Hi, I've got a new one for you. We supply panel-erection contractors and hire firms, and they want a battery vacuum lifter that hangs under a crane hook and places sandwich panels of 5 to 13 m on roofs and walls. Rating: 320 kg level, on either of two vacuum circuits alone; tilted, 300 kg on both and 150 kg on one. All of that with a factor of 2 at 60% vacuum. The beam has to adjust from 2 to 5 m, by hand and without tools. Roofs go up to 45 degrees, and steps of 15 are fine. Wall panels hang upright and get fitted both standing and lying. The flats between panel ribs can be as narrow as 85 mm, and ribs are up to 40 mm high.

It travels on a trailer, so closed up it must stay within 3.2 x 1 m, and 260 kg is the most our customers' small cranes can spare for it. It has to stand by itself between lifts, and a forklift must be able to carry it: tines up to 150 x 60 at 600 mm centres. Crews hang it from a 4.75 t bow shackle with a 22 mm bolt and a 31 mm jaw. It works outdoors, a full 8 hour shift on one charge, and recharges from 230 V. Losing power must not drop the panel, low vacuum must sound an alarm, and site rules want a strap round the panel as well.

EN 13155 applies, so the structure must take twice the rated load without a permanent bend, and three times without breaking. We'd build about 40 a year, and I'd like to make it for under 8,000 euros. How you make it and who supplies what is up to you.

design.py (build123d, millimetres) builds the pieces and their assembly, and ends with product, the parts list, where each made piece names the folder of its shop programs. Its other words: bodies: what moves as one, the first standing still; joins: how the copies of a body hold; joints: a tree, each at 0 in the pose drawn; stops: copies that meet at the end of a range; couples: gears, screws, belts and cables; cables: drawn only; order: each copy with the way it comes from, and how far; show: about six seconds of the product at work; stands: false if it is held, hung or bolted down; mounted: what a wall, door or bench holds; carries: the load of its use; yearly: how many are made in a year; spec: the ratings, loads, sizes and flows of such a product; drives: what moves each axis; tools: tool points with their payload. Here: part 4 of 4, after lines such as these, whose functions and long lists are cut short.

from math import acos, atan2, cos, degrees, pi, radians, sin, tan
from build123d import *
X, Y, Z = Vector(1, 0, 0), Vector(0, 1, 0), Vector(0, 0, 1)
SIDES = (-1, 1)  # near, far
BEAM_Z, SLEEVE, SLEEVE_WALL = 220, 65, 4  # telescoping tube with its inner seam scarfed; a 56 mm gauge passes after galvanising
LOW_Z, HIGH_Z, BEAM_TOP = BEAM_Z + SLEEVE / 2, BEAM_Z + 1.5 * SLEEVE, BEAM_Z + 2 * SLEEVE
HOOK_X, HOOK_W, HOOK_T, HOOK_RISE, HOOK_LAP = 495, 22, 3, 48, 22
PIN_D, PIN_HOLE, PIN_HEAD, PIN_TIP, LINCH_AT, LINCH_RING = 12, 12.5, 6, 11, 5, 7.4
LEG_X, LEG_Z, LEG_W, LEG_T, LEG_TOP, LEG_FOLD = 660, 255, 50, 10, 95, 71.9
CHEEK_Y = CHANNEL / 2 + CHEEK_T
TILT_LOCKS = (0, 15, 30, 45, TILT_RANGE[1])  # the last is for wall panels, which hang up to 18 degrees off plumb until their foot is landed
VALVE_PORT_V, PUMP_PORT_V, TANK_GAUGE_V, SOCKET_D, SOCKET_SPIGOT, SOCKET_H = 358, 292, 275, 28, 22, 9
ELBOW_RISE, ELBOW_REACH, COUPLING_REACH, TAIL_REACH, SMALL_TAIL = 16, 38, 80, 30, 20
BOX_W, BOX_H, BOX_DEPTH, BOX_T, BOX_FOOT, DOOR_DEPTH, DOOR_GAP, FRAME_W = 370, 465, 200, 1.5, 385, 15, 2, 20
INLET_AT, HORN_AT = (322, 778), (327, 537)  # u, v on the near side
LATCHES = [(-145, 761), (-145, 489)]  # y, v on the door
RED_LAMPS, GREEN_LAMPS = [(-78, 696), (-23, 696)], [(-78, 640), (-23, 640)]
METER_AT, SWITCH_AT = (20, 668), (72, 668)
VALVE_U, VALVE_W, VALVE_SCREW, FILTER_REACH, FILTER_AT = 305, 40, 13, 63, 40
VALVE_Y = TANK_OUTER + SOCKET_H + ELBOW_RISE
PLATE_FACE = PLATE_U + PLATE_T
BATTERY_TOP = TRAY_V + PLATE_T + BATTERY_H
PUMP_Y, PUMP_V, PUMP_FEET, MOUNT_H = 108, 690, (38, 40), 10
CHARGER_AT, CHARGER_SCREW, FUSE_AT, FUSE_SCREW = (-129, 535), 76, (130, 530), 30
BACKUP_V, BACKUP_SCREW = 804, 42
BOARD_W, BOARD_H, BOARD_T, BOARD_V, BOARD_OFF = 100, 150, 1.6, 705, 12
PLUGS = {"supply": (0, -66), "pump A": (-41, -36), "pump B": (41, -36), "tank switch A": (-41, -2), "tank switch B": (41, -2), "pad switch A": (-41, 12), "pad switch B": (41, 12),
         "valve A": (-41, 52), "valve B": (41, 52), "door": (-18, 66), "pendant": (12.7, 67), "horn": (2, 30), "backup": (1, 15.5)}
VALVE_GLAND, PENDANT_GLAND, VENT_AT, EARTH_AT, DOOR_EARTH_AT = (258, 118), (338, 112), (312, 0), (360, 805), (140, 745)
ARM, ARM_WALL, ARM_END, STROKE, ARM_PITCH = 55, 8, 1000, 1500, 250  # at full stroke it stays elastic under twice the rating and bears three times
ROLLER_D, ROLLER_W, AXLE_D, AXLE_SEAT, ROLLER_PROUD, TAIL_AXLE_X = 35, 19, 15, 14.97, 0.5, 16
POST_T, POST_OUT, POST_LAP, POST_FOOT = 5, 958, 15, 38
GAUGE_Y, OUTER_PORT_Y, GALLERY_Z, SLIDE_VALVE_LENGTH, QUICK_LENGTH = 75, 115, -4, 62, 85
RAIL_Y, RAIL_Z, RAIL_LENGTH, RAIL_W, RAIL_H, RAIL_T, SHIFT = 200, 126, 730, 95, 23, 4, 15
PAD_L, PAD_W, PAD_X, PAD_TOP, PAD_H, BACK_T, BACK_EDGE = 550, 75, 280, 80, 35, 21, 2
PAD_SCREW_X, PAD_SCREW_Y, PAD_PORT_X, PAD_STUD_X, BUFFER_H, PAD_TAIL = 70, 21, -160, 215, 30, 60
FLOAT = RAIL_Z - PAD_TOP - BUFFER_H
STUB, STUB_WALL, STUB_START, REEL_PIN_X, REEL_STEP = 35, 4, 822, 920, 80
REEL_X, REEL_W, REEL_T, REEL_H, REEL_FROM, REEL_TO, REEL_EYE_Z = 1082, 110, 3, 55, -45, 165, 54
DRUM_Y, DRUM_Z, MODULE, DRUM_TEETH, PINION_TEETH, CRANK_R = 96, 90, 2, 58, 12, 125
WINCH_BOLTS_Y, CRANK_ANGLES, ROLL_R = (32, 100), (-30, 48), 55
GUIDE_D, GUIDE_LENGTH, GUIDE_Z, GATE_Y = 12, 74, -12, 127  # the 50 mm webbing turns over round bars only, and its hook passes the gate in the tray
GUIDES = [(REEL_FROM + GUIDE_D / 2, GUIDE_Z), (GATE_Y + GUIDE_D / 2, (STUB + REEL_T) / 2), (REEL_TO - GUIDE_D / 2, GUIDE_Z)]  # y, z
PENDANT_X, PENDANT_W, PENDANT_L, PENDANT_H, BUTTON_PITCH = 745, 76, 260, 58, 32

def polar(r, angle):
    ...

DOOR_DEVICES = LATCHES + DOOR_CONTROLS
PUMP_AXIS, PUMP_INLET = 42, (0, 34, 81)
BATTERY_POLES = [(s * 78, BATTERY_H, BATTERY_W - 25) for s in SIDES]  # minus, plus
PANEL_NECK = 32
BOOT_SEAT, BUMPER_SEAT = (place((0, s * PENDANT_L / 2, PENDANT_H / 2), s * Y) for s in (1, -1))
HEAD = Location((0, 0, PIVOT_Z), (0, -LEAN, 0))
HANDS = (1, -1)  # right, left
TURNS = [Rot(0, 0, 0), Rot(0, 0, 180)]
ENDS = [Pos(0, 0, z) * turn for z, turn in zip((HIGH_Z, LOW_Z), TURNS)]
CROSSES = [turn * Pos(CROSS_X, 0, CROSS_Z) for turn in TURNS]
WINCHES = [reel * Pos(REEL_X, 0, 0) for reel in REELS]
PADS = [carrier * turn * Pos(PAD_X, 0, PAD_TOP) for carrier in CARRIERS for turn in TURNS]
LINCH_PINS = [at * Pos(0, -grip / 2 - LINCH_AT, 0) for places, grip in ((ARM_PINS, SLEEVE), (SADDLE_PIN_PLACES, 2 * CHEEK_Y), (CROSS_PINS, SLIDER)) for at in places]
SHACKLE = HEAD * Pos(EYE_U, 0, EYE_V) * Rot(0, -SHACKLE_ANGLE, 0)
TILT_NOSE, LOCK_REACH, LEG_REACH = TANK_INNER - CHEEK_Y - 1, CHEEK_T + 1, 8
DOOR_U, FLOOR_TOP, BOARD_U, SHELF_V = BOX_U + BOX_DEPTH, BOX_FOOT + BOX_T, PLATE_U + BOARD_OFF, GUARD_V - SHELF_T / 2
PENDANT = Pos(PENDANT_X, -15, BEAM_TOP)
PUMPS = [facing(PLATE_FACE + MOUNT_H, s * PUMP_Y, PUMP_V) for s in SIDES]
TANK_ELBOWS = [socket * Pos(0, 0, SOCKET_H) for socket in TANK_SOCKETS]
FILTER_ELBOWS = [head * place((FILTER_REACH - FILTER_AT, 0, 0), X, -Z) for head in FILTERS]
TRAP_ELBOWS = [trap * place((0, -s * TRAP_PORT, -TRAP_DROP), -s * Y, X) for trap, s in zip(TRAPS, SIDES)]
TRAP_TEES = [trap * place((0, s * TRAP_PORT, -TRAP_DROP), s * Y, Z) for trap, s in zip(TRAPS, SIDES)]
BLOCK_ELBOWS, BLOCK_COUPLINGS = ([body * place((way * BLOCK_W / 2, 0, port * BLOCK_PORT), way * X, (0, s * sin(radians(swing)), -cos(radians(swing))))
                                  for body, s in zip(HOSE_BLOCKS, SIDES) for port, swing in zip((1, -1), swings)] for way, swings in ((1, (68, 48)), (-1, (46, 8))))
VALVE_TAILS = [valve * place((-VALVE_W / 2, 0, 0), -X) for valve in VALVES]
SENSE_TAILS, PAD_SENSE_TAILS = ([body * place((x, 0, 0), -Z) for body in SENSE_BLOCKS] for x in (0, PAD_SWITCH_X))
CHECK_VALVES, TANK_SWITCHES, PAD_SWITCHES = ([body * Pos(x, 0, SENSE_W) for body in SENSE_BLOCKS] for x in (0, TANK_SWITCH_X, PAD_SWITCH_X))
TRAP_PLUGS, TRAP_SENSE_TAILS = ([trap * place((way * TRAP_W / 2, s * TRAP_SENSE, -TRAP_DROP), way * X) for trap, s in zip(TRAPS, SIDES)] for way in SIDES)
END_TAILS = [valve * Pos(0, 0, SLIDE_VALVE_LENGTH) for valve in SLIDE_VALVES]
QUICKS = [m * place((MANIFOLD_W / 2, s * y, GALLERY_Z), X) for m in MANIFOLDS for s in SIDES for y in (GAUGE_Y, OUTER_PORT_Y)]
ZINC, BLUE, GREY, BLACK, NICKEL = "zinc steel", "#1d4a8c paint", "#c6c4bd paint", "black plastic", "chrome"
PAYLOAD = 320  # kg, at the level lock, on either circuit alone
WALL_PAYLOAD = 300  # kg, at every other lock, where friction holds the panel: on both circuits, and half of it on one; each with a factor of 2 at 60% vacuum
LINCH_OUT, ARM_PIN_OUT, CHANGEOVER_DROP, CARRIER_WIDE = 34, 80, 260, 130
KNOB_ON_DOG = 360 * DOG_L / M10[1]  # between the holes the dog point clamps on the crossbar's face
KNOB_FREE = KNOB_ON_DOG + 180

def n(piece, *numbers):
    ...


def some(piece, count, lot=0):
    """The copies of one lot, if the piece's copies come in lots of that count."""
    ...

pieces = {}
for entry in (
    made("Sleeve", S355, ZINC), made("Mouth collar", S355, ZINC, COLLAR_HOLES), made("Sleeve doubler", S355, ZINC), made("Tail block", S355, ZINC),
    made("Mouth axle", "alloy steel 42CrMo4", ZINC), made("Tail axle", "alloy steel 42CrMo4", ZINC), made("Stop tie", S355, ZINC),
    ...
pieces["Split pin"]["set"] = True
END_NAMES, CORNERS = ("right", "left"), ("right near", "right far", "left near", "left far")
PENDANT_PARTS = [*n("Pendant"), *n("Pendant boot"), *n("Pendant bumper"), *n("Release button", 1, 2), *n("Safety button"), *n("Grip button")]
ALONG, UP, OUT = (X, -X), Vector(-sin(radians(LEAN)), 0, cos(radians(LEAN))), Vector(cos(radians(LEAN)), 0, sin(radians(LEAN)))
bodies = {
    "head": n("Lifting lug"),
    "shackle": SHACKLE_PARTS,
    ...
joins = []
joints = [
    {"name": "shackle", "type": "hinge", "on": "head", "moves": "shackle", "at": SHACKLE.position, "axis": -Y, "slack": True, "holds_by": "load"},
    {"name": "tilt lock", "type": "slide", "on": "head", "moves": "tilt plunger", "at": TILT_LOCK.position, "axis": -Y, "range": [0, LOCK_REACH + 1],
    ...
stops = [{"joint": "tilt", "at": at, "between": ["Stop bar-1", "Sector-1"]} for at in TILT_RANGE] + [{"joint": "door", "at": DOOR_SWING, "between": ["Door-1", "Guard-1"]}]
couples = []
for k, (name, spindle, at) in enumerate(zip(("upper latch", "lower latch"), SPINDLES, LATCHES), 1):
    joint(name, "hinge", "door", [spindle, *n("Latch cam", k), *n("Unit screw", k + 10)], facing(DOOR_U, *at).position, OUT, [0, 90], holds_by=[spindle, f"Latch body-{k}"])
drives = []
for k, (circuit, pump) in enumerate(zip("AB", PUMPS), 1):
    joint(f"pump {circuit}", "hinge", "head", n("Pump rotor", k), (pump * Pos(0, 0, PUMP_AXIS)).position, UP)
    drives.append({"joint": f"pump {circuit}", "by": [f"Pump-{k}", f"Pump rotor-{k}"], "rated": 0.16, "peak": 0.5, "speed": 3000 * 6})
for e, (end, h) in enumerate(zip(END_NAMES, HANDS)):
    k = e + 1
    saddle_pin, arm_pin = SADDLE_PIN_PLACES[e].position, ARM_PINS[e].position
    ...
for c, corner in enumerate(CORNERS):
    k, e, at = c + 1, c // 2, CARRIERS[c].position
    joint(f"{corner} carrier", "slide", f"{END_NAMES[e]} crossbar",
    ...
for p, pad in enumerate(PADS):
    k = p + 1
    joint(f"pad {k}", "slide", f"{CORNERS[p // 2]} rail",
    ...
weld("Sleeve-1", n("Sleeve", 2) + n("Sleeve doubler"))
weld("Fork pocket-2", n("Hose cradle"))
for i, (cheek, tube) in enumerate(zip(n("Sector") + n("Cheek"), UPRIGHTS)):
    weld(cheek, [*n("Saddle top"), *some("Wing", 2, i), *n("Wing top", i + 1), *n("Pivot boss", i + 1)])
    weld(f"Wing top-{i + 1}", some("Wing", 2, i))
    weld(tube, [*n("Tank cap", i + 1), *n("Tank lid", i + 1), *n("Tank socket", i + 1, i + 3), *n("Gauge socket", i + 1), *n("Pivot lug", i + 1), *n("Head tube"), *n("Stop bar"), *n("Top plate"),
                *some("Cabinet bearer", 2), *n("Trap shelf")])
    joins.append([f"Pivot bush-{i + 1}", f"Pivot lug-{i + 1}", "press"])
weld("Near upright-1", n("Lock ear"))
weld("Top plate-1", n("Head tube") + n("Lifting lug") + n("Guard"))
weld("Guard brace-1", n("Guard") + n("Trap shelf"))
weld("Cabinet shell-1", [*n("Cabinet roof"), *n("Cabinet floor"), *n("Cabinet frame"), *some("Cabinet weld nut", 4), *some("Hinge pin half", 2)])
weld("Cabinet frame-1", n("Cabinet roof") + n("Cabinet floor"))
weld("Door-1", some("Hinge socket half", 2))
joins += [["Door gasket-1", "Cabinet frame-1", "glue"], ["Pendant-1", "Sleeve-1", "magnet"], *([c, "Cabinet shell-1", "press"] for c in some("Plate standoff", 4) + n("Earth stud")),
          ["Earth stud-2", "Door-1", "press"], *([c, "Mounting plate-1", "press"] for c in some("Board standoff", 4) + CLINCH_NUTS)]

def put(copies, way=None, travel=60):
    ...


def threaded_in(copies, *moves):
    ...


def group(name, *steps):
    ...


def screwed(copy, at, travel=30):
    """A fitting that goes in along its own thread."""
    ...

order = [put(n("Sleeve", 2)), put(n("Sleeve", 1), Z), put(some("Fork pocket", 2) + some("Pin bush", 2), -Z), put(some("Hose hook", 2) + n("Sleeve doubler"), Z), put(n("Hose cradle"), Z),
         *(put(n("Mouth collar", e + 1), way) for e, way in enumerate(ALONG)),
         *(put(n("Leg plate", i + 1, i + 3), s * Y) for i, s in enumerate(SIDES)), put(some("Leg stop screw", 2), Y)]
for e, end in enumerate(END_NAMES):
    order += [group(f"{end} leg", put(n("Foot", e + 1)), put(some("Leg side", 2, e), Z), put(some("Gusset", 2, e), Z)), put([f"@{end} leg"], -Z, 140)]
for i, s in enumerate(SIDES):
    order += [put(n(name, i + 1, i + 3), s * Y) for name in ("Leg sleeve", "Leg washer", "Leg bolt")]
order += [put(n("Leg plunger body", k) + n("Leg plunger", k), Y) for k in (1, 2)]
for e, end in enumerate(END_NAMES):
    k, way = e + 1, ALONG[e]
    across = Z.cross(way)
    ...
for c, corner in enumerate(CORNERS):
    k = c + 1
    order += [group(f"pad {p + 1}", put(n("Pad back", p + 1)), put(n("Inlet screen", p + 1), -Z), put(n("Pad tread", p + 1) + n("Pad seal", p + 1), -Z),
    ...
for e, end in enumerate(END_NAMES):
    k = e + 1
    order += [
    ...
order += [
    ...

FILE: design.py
    *(group(f"switch block {k}", put(n("Switch block", k)), put(n("Screw plug", k + 6), -OUT), put(n("Check valve", k) + n("Vacuum switch", k) + n("Pad switch", k), UP)) for k in (1, 2)),
    *(group(f"valve {k}", put(n("Solenoid valve", k) + n("Valve plug", k)), put(n("Filter head", k) + n("Filter bowl", k), OUT), put(n("Hose elbow", k + 4), OUT),
            put(n("Hose tail", k), -OUT)) for k in (1, 2)),

    group("cabinet", put(n("Cabinet shell")), put(some("Cabinet weld nut", 4), OUT, 200), put(n("Cabinet roof"), UP), put(n("Cabinet floor"), -UP), put(n("Cabinet frame"), OUT),
          put(some("Hinge pin half", 2), Y), put(some("Plate standoff", 4), -OUT), put(n("Earth stud"), Y), put(n("Earth washer"), -Y, 30), put(n("Earth nut"), -Y, 30),
          put(some("Valve gland", 2) + n("Vent plug") + n("Pendant gland"), -UP), threaded_in(some("Small gland nut", 2) + some("Large gland nut", 2), UP * 30, OUT * 180),
          put(["@plate"], OUT, 200), put(some("Plate screw", 4), OUT, 200),
          *(threaded_in([f"@switch block {i + 1}"], UP * 22, -s * Y * 22, OUT * 180) for i, s in enumerate(SIDES)),
          put(some("Unit screw", 4, 3), -UP), put(n("Hose tail", 3, 4) + n("Sensing tail", 1, 2), -UP),
          *(put([f"@valve {k}"], -UP) for k in (1, 2)), threaded_in(n("Unit screw", 7, 8, 9, 10), UP * 30, OUT * 140),
          put(n("Charger"), OUT, 200), put(n("Unit screw", 3, 4), OUT, 200),
          put(n("Mains inlet") + n("Horn"), -Y), *(threaded_in(n("Panel nut", len(DOOR_DEVICES) + k), Y * travel, OUT * 120) for k, travel in ((1, 23), (2, 31))),
          put(n("Battery"), OUT, 200), put(n("Battery clamp"), OUT, 200), put(some("Clamp screw", 2), OUT, 200),
          put(n("Door gasket"), OUT), threaded_in(["@door"], UP * 16, Y * 13, OUT * 60)),
    put(["@cabinet"], -Y, 450), put(some("Cabinet bolt", 4), -OUT),
    *(screwed(n("Hose elbow", k), at) for k, at in enumerate(TANK_ELBOWS, 1)), put(some("Gauge", 2), OUT), put(n("Screw plug", 5, 6), -UP, 12),
    *(step for i, s in enumerate(SIDES) for step in (
        group(f"trap {i + 1}", put(n("Trap head", i + 1) + n("Trap bowl", i + 1)), put(n("Hose elbow", i + 7), -s * Y), put(n("Hose tee", i + 1), s * Y),
              put(n("Screw plug", i + 9), -OUT), put(n("Sensing tail", i + 3), OUT)),
        put([f"@trap {i + 1}"], OUT, 80), put(some("Trap screw", 2, i), UP, 30),
        group(f"hose block {i + 1}", put(n("Hose block", i + 1)), put(some("Hose elbow", 2, i + 4), OUT), put(some("Main coupling", 2, i), -OUT)),
        put([f"@hose block {i + 1}"], s * Y), put(some("Block screw", 2, i), s * Y))),
    put(PENDANT_PARTS, Z), put(n("Shackle bow"), UP, 90), put(n("Shackle bolt"), -Y, 110), put(n("Shackle nut"), Y),
    put(n("Split pin"), Plane(SHACKLE).x_dir, 40),
]

# Hoses and cables; the vacuum hoses have a steel spiral and bend to a radius of 25 mm

def end_of(body, fitting, reach, way=Z, rise=0, leaving=True):
    """The mouth of a fitting, with the direction in which its hose leaves or arrives."""
    mouth, root = ((fitting * Pos(Z * rise + way * r)).position for r in (reach, 0))
    return [[body, mouth, (mouth - root).normalized() * (1 if leaving else -1)]]


def elbow_end(fitting, leaving=True, reach=ELBOW_REACH, way=X):
    return end_of("head", fitting, reach, way, ELBOW_RISE, leaving)


def via(body, frame, *points):
    """Points of a run in that frame; three more numbers give its direction there."""
    return [[body, (frame * Pos(p[:3])).position, (frame * Pos(p[3:])).position - frame.position if p[3:] else None] for p in points]


def inside(*points):
    return via("head", HEAD, *points)


def run(d, finish, *parts):
    through = [station for part in parts for station in part]
    for before, station, after in zip(through, through[1:], through[2:]):
        if station[2] is None:
            station[2] = (station[1] - before[1]).normalized() + (after[1] - station[1]).normalized()
    return {"d": d, "finish": finish, "through": [[body, at, way.normalized()] for body, at, way in through]}


def plug(name, shift=0):
    x, y = PLUGS[name]
    return inside((BOARD_U + BOARD_T + 6, x + shift, BOARD_V + y, -1, 0, 0))


HOSE, MAIN_HOSE, PAD_HOSE, RED, WORLD = "black rubber", 15, 9, "#b5202c plastic", Location()
hoses, wires = [], []

# Circuit A is the near upright's, circuit B the far one's
for i, s in enumerate(SIDES):
    hoses += [
        run(MAIN_HOSE, HOSE, elbow_end(TANK_ELBOWS[i]), end_of("head", VALVE_TAILS[i], TAIL_REACH, leaving=False)),
        run(MAIN_HOSE, HOSE, elbow_end(TANK_ELBOWS[i + 2]), end_of("head", SENSE_TAILS[i], TAIL_REACH, leaving=False)),
        run(12, HOSE, end_of("head", CHECK_VALVES[i], 45), inside((264, s * 167, 550), (290, s * 162, 622), (328, s * 118, 672)), end_of("head", PUMPS[i] * Pos(PUMP_INLET), 0.01, -Y, leaving=False)),
        run(6, HOSE, end_of("head", TRAP_SENSE_TAILS[i], SMALL_TAIL), inside((342, s * 124, 160), (340, s * 158, 270)), end_of("head", PAD_SENSE_TAILS[i], SMALL_TAIL, leaving=False)),
        run(MAIN_HOSE, HOSE, elbow_end(FILTER_ELBOWS[i]), inside((398, s * 128, 245), (388, s * 92, 175), (358, s * 70, 132)), elbow_end(TRAP_ELBOWS[i], False)),
        run(MAIN_HOSE, HOSE, elbow_end(TRAP_TEES[i], way=-X), inside((253, s * 172, 21), (206, s * 185, -3), (148, s * 172, -14)), elbow_end(BLOCK_ELBOWS[2 * i], False)),
        run(MAIN_HOSE, HOSE, elbow_end(TRAP_TEES[i]), inside((272 + s * 9, s * 72, 235), (272 + s * 12, -s * 95, 222), (269, -s * 165, 194), (251, -s * 193, 33), (218, -s * 194, -34), (134, -s * 152, -64)),
            elbow_end(BLOCK_ELBOWS[3 - 2 * i], False)),
    ]

# Twin main hoses, with the spare length for the telescopes coiled round each end of the beam
LEFT_SAG = [(-20, -185, 60), (-115, -196, 32), (-225, -196, 90), (-305, -190, 232), (-375, -100, 345), (-440, -20, 372)]
RIGHT_SAG = [(75, 190, 60), (150, 205, 75), (192, 212, 170), (235, 198, 285), (320, 135, 352), (420, 40, 380)]
LEFT_COIL = [(-559, -19, 369), (-605, -75, 325), (-665, -100, 205), (-730, -55, 120), (-742, 45, 130), (-755, 95, 260), (-775, 45, 385), (-775, -50, 385), (-745, -105, 265),
             (-765, -50, 150), (-775, 55, 165), (-790, 120, 280)]
RIGHT_COIL = [(552, -30, 363), (583, -100, 282), (632, -120, 185), (702, -82, 108), (738, 10, 138), (708, 115, 225), (628, 118, 350), (580, 20, 428), (552, -80, 410), (578, -135, 285),
              (635, -140, 175), (715, -98, 100), (768, 15, 110), (785, 112, 210), (812, 135, 335)]
LEFT_RING = [(850, -60, 115), (940, -15, 95), (1030, 55, 62), (1035, 150, 42), (960, 195, 18), (860, 195, -2), (770, 185, -18)]
RIGHT_RING = [(850, 60, 98), (905, -35, 118), (935, -125, 45), (880, -160, -55), (790, -165, -95)]
LAST_TURNS = {("left", -1): [(725, 90, -75), (722, -25, -82), (775, -72, -50)], ("left", 1): [(728, 135, -30), (775, 82, -40)],
              ("right", -1): [(735, -135, -66), (775, -84, -46)], ("right", 1): [(725, -90, -128), (722, 30, -130), (745, 82, -82), (800, 78, -46)]}
for e, (end, h, sag, coil, ring_) in enumerate(zip(END_NAMES, HANDS, (RIGHT_SAG, LEFT_SAG), (RIGHT_COIL, LEFT_COIL), (RIGHT_RING, LEFT_RING))):
    for i, s in enumerate(SIDES):
        beside = Pos(s * 7.5, 0, 0)
        hoses.append(run(MAIN_HOSE, HOSE, elbow_end(BLOCK_COUPLINGS[2 * (1 - e) + (i if e else 1 - i)], reach=COUPLING_REACH),
                         via("beam", Pos(0, s * 7.5, 0), *sag, (h * HOOK_X, 0, BEAM_TOP + 22, h, 0, 0)), via("beam", beside, *coil),
                         via(f"{end} telescope", ENDS[e] * Pos(0, 0, s * 7.5), *ring_), via(f"{end} telescope", ENDS[e], *LAST_TURNS[end, s]),
                         end_of(f"{end} telescope", END_TAILS[2 * e + i], TAIL_REACH, leaving=False)))


def cable_tie(points, k, apart):
    """A tie round the twin hoses at one point of their run."""
    before, at, after = map(Vector, points[k - 1:k + 2])
    along = ((at - before).normalized() + (after - at).normalized()).normalized()
    wide = (apart - along * apart.dot(along)).normalized()
    high = along.cross(wide)
    return run(2.5, BLACK, [["beam", at + wide * c * (MAIN_HOSE + 1) + high * s * (MAIN_HOSE / 2 + 2), high * c - wide * s] for c, s in (polar(1, 90 * q) for q in range(5))])


ties = [cable_tie(*tie) for tie in ((LEFT_SAG, 2, Y), (RIGHT_SAG, 4, Y), (LEFT_COIL, 7, X), (RIGHT_COIL, 9, X))]

# Each circuit takes the outer pad on its own side and the inner pad on the other
for e, (end, h) in enumerate(zip(END_NAMES, HANDS)):
    arm, low = f"{end} telescope", TURNS[e]
    for i, s in enumerate(SIDES):
        own = 2 * e + (i if h > 0 else 1 - i)
        outer, inner = 2 * own + e, 2 * (own ^ 1) + 1 - e
        loop = ([(1200, s * 105, 262), (1290, s * 150, 215), (1300, s * 245, 190), (1215, s * 300, 190), (1100, s * 262, 205)],
                [(1150, s * 150, 205), (1185, s * 270, 190), (1160, s * 385, 185), (1090, s * 375, 195), (1045, s * 268, 218)])[e]
        cross = ([(1170, s * 62, 268), (1235, -s * 5, 240 + s * 6), (1165, -s * 95, 218), (1010, -s * 150, 212), (870, -s * 165, 204)],
                 [(1150, s * 55, 195), (1195, -s * 25, 185 + s * 6), (1150, -s * 110, 178), (1050, -s * 150, 190), (950, -s * 160, 248), (850, -s * 180, 232)])[e]
        hoses += [run(PAD_HOSE, HOSE, end_of(arm, QUICKS[4 * e + 2 * i + port], QUICK_LENGTH), via(arm, low, *points),
                      end_of(f"pad {p + 1}", PADS[p] * Pos(PAD_PORT_X, 0, 0), PAD_TAIL, leaving=False)) for port, points, p in ((1, loop, outer), (0, cross, inner))]

# The webbing's free end runs from the roll through the tray's gate and round the guide bars to its hook
ROLL_Y, GUIDE_R = DRUM_Y + ROLL_R, GUIDE_D / 2 + 1
(NEAR_GUIDE, _), (GATE_GUIDE, GATE_Z), (FAR_GUIDE, _) = GUIDES
STRAP_WAYS = ([(0, GATE_GUIDE + GUIDE_R + 1, GATE_Z), (0, GATE_GUIDE, GATE_Z - GUIDE_R - 1), (0, STUB / 2, GUIDE_Z - GUIDE_R - 1, 0, -1, 0), (0, NEAR_GUIDE, GUIDE_Z - GUIDE_R, 0, -1, 0),
               (0, REEL_FROM - 8, -37, 0, 0, -1)],
              [(0, FAR_GUIDE - GUIDE_R, GUIDE_Z, 0, 0, -1), (0, FAR_GUIDE, GUIDE_Z - GUIDE_R, 0, 1, 0), (0, REEL_TO + 8, -37, 0, 0, -1)])
straps = [run(2, "#e6dfcc fabric", via(f"{end} winch", winch, (0, ROLL_Y + 1, DRUM_Z, 0, 0, -1), *way)) for end, winch, way in zip(END_NAMES, WINCHES, STRAP_WAYS)]


def chain(linch_pin, pin_body, body, h, back=0):
    """The short chain that keeps a linch pin from getting lost"""
    eye = Pos((linch_pin * Pos(0, -LINCH_RING, -20)).position)
    return run(3, ZINC, via(pin_body, eye, (0, 0, 0, 0, 0, -1)), via(body, eye, (-h * 14, -3, -28), (-h * 38, -4, -22), (-h * 48, LINCH_AT + LINCH_RING + back, 20 + back, 0, 1, 0.5)))


# The saddle's linch pins are chained to the beam, beyond cheeks and wings, so that they reach their pins in roof and in wall mode
chains = [chain(LINCH_PINS[e + 2 * k], f"{end} {pin} linch pin", body, h * way, *back) for e, (end, h) in enumerate(zip(END_NAMES, HANDS))
          for k, (pin, body, way, *back) in enumerate((("arm", "beam", 1), ("winch", f"{end} telescope", 0.8), ("saddle", "beam", -1.25, CHEEK_Y - SLEEVE / 2)))]
chains += [run(3, ZINC, via(f"{end} crossbar linch pin", LINCH_PINS[e + 6], (0, -LINCH_RING, -20, -1, 0, 0)),
               via(f"{end} telescope", CROSSES[e], (44, -50, -38), (54, -48, -18), (38, -ARM / 2 - POST_T, 28, -0.5, 1, 0.5))) for e, end in enumerate(END_NAMES)]
KEY_AT = Pos(DOOR_U, *LATCHES[0])
chains.append(run(3, ZINC, via("upper latch", HEAD * KEY_AT, (18, 0, -3, 0, 0, -1)), via("door", HEAD * KEY_AT, (9, 0, -100), (7, 8, -190), (6, 24, -185), (0, 30, -140, -1, 0, 1))))

# Supply rails
#   230 V, 0.4 A: mains inlet to charger, 3 x 0.75 mm2; earth to the stud in the cabinet's wall, and on to the door's
#   12 V, 5 A: charger to the fused side of the 20 A fuse and to the battery's minus pole, 2.5 mm2
#   12 V, 16 A at most: battery, 20 A fuse, main switch, board J1, 2.5 mm2; the main switch cuts pumps and controls
#   9 V, 70 mA: alarm battery, second pole of the main switch, board J13, 0.5 mm2; it takes over the horn and the red lamps when the 12 V fails
# Loads and inputs on the relay board
#   pumps A and B, 6 A each: 10 A fuses F1 and F2, relays K1 and K2, plugs J2 and J3, 2 x 1.5 mm2
#   tank switches A and B: 2 A fuses F3 and F4, plugs J4 and J5, 2 x 0.5 mm2; each runs its pump from 65 to 72% vacuum
#   pad switches A and B: the same fuses, plugs J11 and J12, 2 x 0.5 mm2; they sense at the water traps, on the pads' side of valve and filter
#     above 60% vacuum each lights its green lamp and holds relay K3 or K4; a relay that drops, also for a blown fuse or a broken lead, works red lamp and horn
#   lamps and charge indicator: 2 A fuse F6, plug J8, 2 x 0.25 mm2 each; horn: plug J10
#   valves A and B, 0.8 A a coil: plugs J6 and J7, 3 x 0.5 mm2; bistable, so the load stays held without power
#   pendant: 5 A fuse F5, plug J9, 5 x 0.5 mm2; the safety button is in series with grip and with the first release button, which switch plus
#     the second release button switches the minus of relay K5, whose two contacts pass the release to the valves: no short between two cores lets go of the load
POLE_U, POLE_V, POLE_Y = PLATE_FACE + BATTERY_POLES[1][2], BATTERY_TOP + 6, BATTERY_POLES[1][0]
NECK_U, FUSE_U = DOOR_U - PANEL_NECK, PLATE_FACE + 18
wires += [
    run(5, RED, inside((POLE_U, POLE_Y, POLE_V, 0, 0, 1), (350, 95, 612), (300, 128, 602), (FUSE_U, FUSE_AT[0], FUSE_AT[1] + 22, 0, 0, -1))),
    run(5, RED, inside((FUSE_U, FUSE_AT[0], FUSE_AT[1] - 22, 0, 0, -1), (285, 132, 482), (350, 138, 520), (372, 148, 610)),
        via("door", HEAD, (366, 110, 664), (NECK_U, SWITCH_AT[0] + 5, SWITCH_AT[1], 1, 0, 0))),
    run(5, RED, via("door", HEAD, (NECK_U, SWITCH_AT[0] - 5, SWITCH_AT[1], -1, 0, 0), (362, 105, 650)), inside((368, 150, 625), (345, 140, 600), (335, 60, 622), (290, 4, 638)), plug("supply", 2.5)),
    run(5, BLACK, inside((POLE_U, -POLE_Y, POLE_V, 0, 0, 1), (350, -50, 622), (290, -6, 638)), plug("supply", -2.5)),
    run(4, RED, inside((285, -120, 605, 0, 0, 1), (300, -98, 616), (312, -30, 602), (312, 60, 602), (306, 112, 588), (296, 120, 510), (270, 122, 486), (FUSE_U, FUSE_AT[0] - 6, FUSE_AT[1] - 22, 0, 0, 1))),
    run(4, BLACK, inside((295, -120, 605, 0, 0, 1), (320, -118, 614), (365, -108, 594), (POLE_U, -POLE_Y - 7, POLE_V - 3, 0, 1, 0))),
    run(2, BLACK, inside((PLATE_FACE + 21, -6, BACKUP_V, 1, 0, 0), (280, -4, 790), (282, 2, 740)), plug("backup", 2)),
    run(2, RED, inside((PLATE_FACE + 21, 6, BACKUP_V, 1, 0, 0), (335, 40, 806), (366, 120, 790), (378, 156, 735)), via("door", HEAD, (372, 112, 694), (NECK_U, SWITCH_AT[0] + 3, SWITCH_AT[1] + 7, 1, 0, 0))),
    run(2, RED, via("door", HEAD, (NECK_U, SWITCH_AT[0] - 3, SWITCH_AT[1] + 7, -1, 0, 0), (368, 108, 700)), inside((372, 152, 730), (360, 105, 750), (320, 20, 730)), plug("backup", -2)),
    run(6, BLACK, inside((INLET_AT[0], -168, INLET_AT[1] - 11, 0, 0, -1), (325, -172, 660), (330, -150, 610), (304.5, -135, 585, -1, 0, 0))),
    run(3, "#8fb82a plastic", inside((INLET_AT[0], -168, INLET_AT[1] + 11, 0, 0, 1), (335, -140, 825), (352, 130, 825), (EARTH_AT[0], BOX_W / 2 - 9, EARTH_AT[1] + 2.5, 0, 0, -1))),
    run(3, "#8fb82a plastic", inside((EARTH_AT[0], BOX_W / 2 - 12, EARTH_AT[1] - 2.5, 0, 0, -1), (368, 164, 750), (382, 152, 690)),
        via("door", HEAD, (402, 142, 700), (DOOR_U - 10, DOOR_EARTH_AT[0], DOOR_EARTH_AT[1] - 2.5, 0, 0, 1))),
    run(4, BLACK, inside((HORN_AT[0], PANEL_NECK - BOX_W / 2, HORN_AT[1], 0, 1, 0), (345, -128, 570), (352, -95, 650), (325, -30, 722), (285, 0, 735)), plug("horn")),
]
VALVE_LEADS = ([(298, -160, 318), (280, -128, 318)], [(282, 116, 318)])
for i, (s, circuit) in enumerate(zip(SIDES, "AB")):
    gland_u, gland_y = VALVE_GLAND[0], s * VALVE_GLAND[1]
    wires += [
        run(5, BLACK, inside((PLATE_FACE + MOUNT_H + PUMP_AXIS, s * (PUMP_Y - 31), 669, 0, -s, 0)), plug(f"pump {circuit}")),
        run(5, BLACK, end_of("head", TANK_SWITCHES[i], 60), inside((325, s * 150, 505), (362, s * 130, 590), (348, s * 72, 672), (295, s * 42, 703)), plug(f"tank switch {circuit}")),
        run(5, BLACK, end_of("head", PAD_SWITCHES[i], 60), inside((358, s * 152, 510), (369, s * 130, 592), (354, s * 72, 684), (295, s * 42, 717)), plug(f"pad switch {circuit}")),
        run(5, BLACK, inside((VALVE_U, s * VALVE_Y - 32, VALVE_PORT_V - 13, 0, 0, -1), *VALVE_LEADS[i], (gland_u, gland_y, 355, 0, 0, 1), (gland_u, gland_y, 398, 0, 0, 1),
                             (320, s * 116, 445), (345, s * 112, 590), (338, s * 62, 700), (295, s * 42, 756)), plug(f"valve {circuit}")),
    ]
for k, (y, v) in enumerate(RED_LAMPS + GREEN_LAMPS + [METER_AT]):  # by way of the hinge side, where the loom bends
    wires.append(run(3.5, BLACK, via("door", HEAD, (NECK_U, y, v, -1, 0, 0), (376, y + 20, v + 22), (384, 110, 715 + 4 * k)),
                     inside((375, 152, 745 + 4 * k), (362, 100, 780 + 4 * k), (330, 10, 780), (285, k * 5 - 28, 771)), plug("door", k * 5 - 10)))


def coiled(path, radius, pitch):
    """Four points to each turn of a coiled cord that follows the path."""
    quarters = 4 * round(path.length / pitch)
    for k in range(quarters + 1):
        along = path % (k / quarters)
        side = along.cross(Z).normalized()
        up, (c, s) = side.cross(along), polar(1, 90 * k)
        yield *(path @ (k / quarters) + (side * c + up * s) * radius), *((up * c - side * s) * 2 * pi * radius + along * pitch)


COIL = Spline((715, 265, 415), (685, 225, 408), (625, 165, 380), (545, 130, 362), (465, 126, 378))
wires.append(run(6, BLACK, end_of("beam", PENDANT * BOOT_SEAT, 0.01), via("beam", WORLD, (PENDANT_X, 215, BEAM_TOP + PENDANT_H / 2, 0, 1, 0),
                 (PENDANT_X - 3, 268, 398), *coiled(COIL, 8.5, 13)),
                 inside((425, 122, 135), (388, 120, 215), (*PENDANT_GLAND, 345, 0, 0, 1), (*PENDANT_GLAND, 400, 0, 0, 1), (358, 114, 590), (356, 70, 710), (305, 17, 770)), plug("pendant")))


def both(name, value):
    return {f"{end} {name}": value for end in END_NAMES}


def corners(name, value):
    return {f"{corner} {name}": value for corner in CORNERS}


ROLLED = {f"{end} {where} roller {k}": h * way * degrees(2 * STROKE / ROLLER_D) for end, h in zip(END_NAMES, HANDS) for where, way in (("mouth", 1), ("tail", -1)) for k in (1, 2)}
show = [
    {"move": both("arm linch pin", LINCH_OUT) | corners("knob", KNOB_FREE), "seconds": 0.3},
    {"move": both("arm pin", ARM_PIN_OUT), "seconds": 0.3},
    {"move": both("telescope", STROKE) | ROLLED | corners("carrier", CARRIER_WIDE) | corners("rail", SHIFT), "seconds": 1.3},
    {"move": both("arm pin", 0) | corners("knob", KNOB_ON_DOG) | both("leg lock", LEG_REACH + 1) | {"shackle": 80}, "seconds": 0.4},
    {"move": both("leg", LEG_FOLD), "seconds": 0.6},
    {"move": both("leg lock", 0) | both("arm linch pin", 0) | {f"pad {k}": FLOAT for k in range(1, 9)}, "seconds": 0.3},
    {"move": {"pump A": 1440, "pump B": 1440}, "seconds": 0.3, "steady": True},
    {"light": True, "seconds": 0.2},
    {"move": both("crank", 720), "seconds": 0.5, "steady": True},
    {"move": {"tilt lock": LOCK_REACH + 1} | {f"pad {k}": 0 for k in range(1, 9)}, "seconds": 0.3},
    {"move": {"tilt": TILT_LOCKS[3]}, "seconds": 1.5},
    {"move": {"tilt lock": 0}, "seconds": 0.3},
]

product = {
    "name": "Vacuum lifter for sandwich panels, 320 kg",
    "yearly": 40,
    "pieces": pieces, "bodies": bodies, "joins": joins, "joints": joints, "stops": stops, "couples": couples, "order": order,
    "cables": hoses + ties + wires + straps + chains,
    "drives": drives,
    "stands": False, "mounted": n("Lifting lug"),  # the crane's hook holds the shackle, and between lifts it stands on its legs
    "tools": [{"on": "Pad back-1", "at": [0, 0, PAD_TOP - PAD_H], "payload_kg": PAYLOAD}],  # all eight pads share it
    "carries": [{"on": [pad], "newtons": PAYLOAD * 9.81 / 4} for pad in n("Pad back", 1, 4, 5, 8)],  # the whole load on the four pads of one circuit
    "spec": {"size": [2940, 830, 1200], "volts": 12, "watts": 170,
             "grams": 202000,
             "loads": [{"in": "Near upright-1", "bar": 0.8},  # here and in the flows, bar below the atmosphere
                       {"on": "Carrier plate-1", "newtons": WALL_PAYLOAD * 9.81 / 4, "way": -Y}],  # one carrier's share of a wall panel
             "flows": [{"of": "air", "bar": 0.7, "in": start.position, "out": end.position, "bore": bore} for start, end, bore in (
                 (PADS[0] * Pos(PAD_PORT_X, 0, 1 - BACK_T), PADS[0] * Pos(PAD_PORT_X, 0, PAD_TAIL - 2), 2),
                 (QUICKS[0] * Pos(0, 0, QUICK_LENGTH - 2), END_TAILS[0] * Pos(0, 0, TAIL_REACH - 2), 5),
                 (TANK_ELBOWS[0] * Pos(ELBOW_REACH - 2, 0, ELBOW_RISE), TANK_ELBOWS[2] * Pos(ELBOW_REACH - 2, 0, ELBOW_RISE), 7))]},
    "show": show,
}
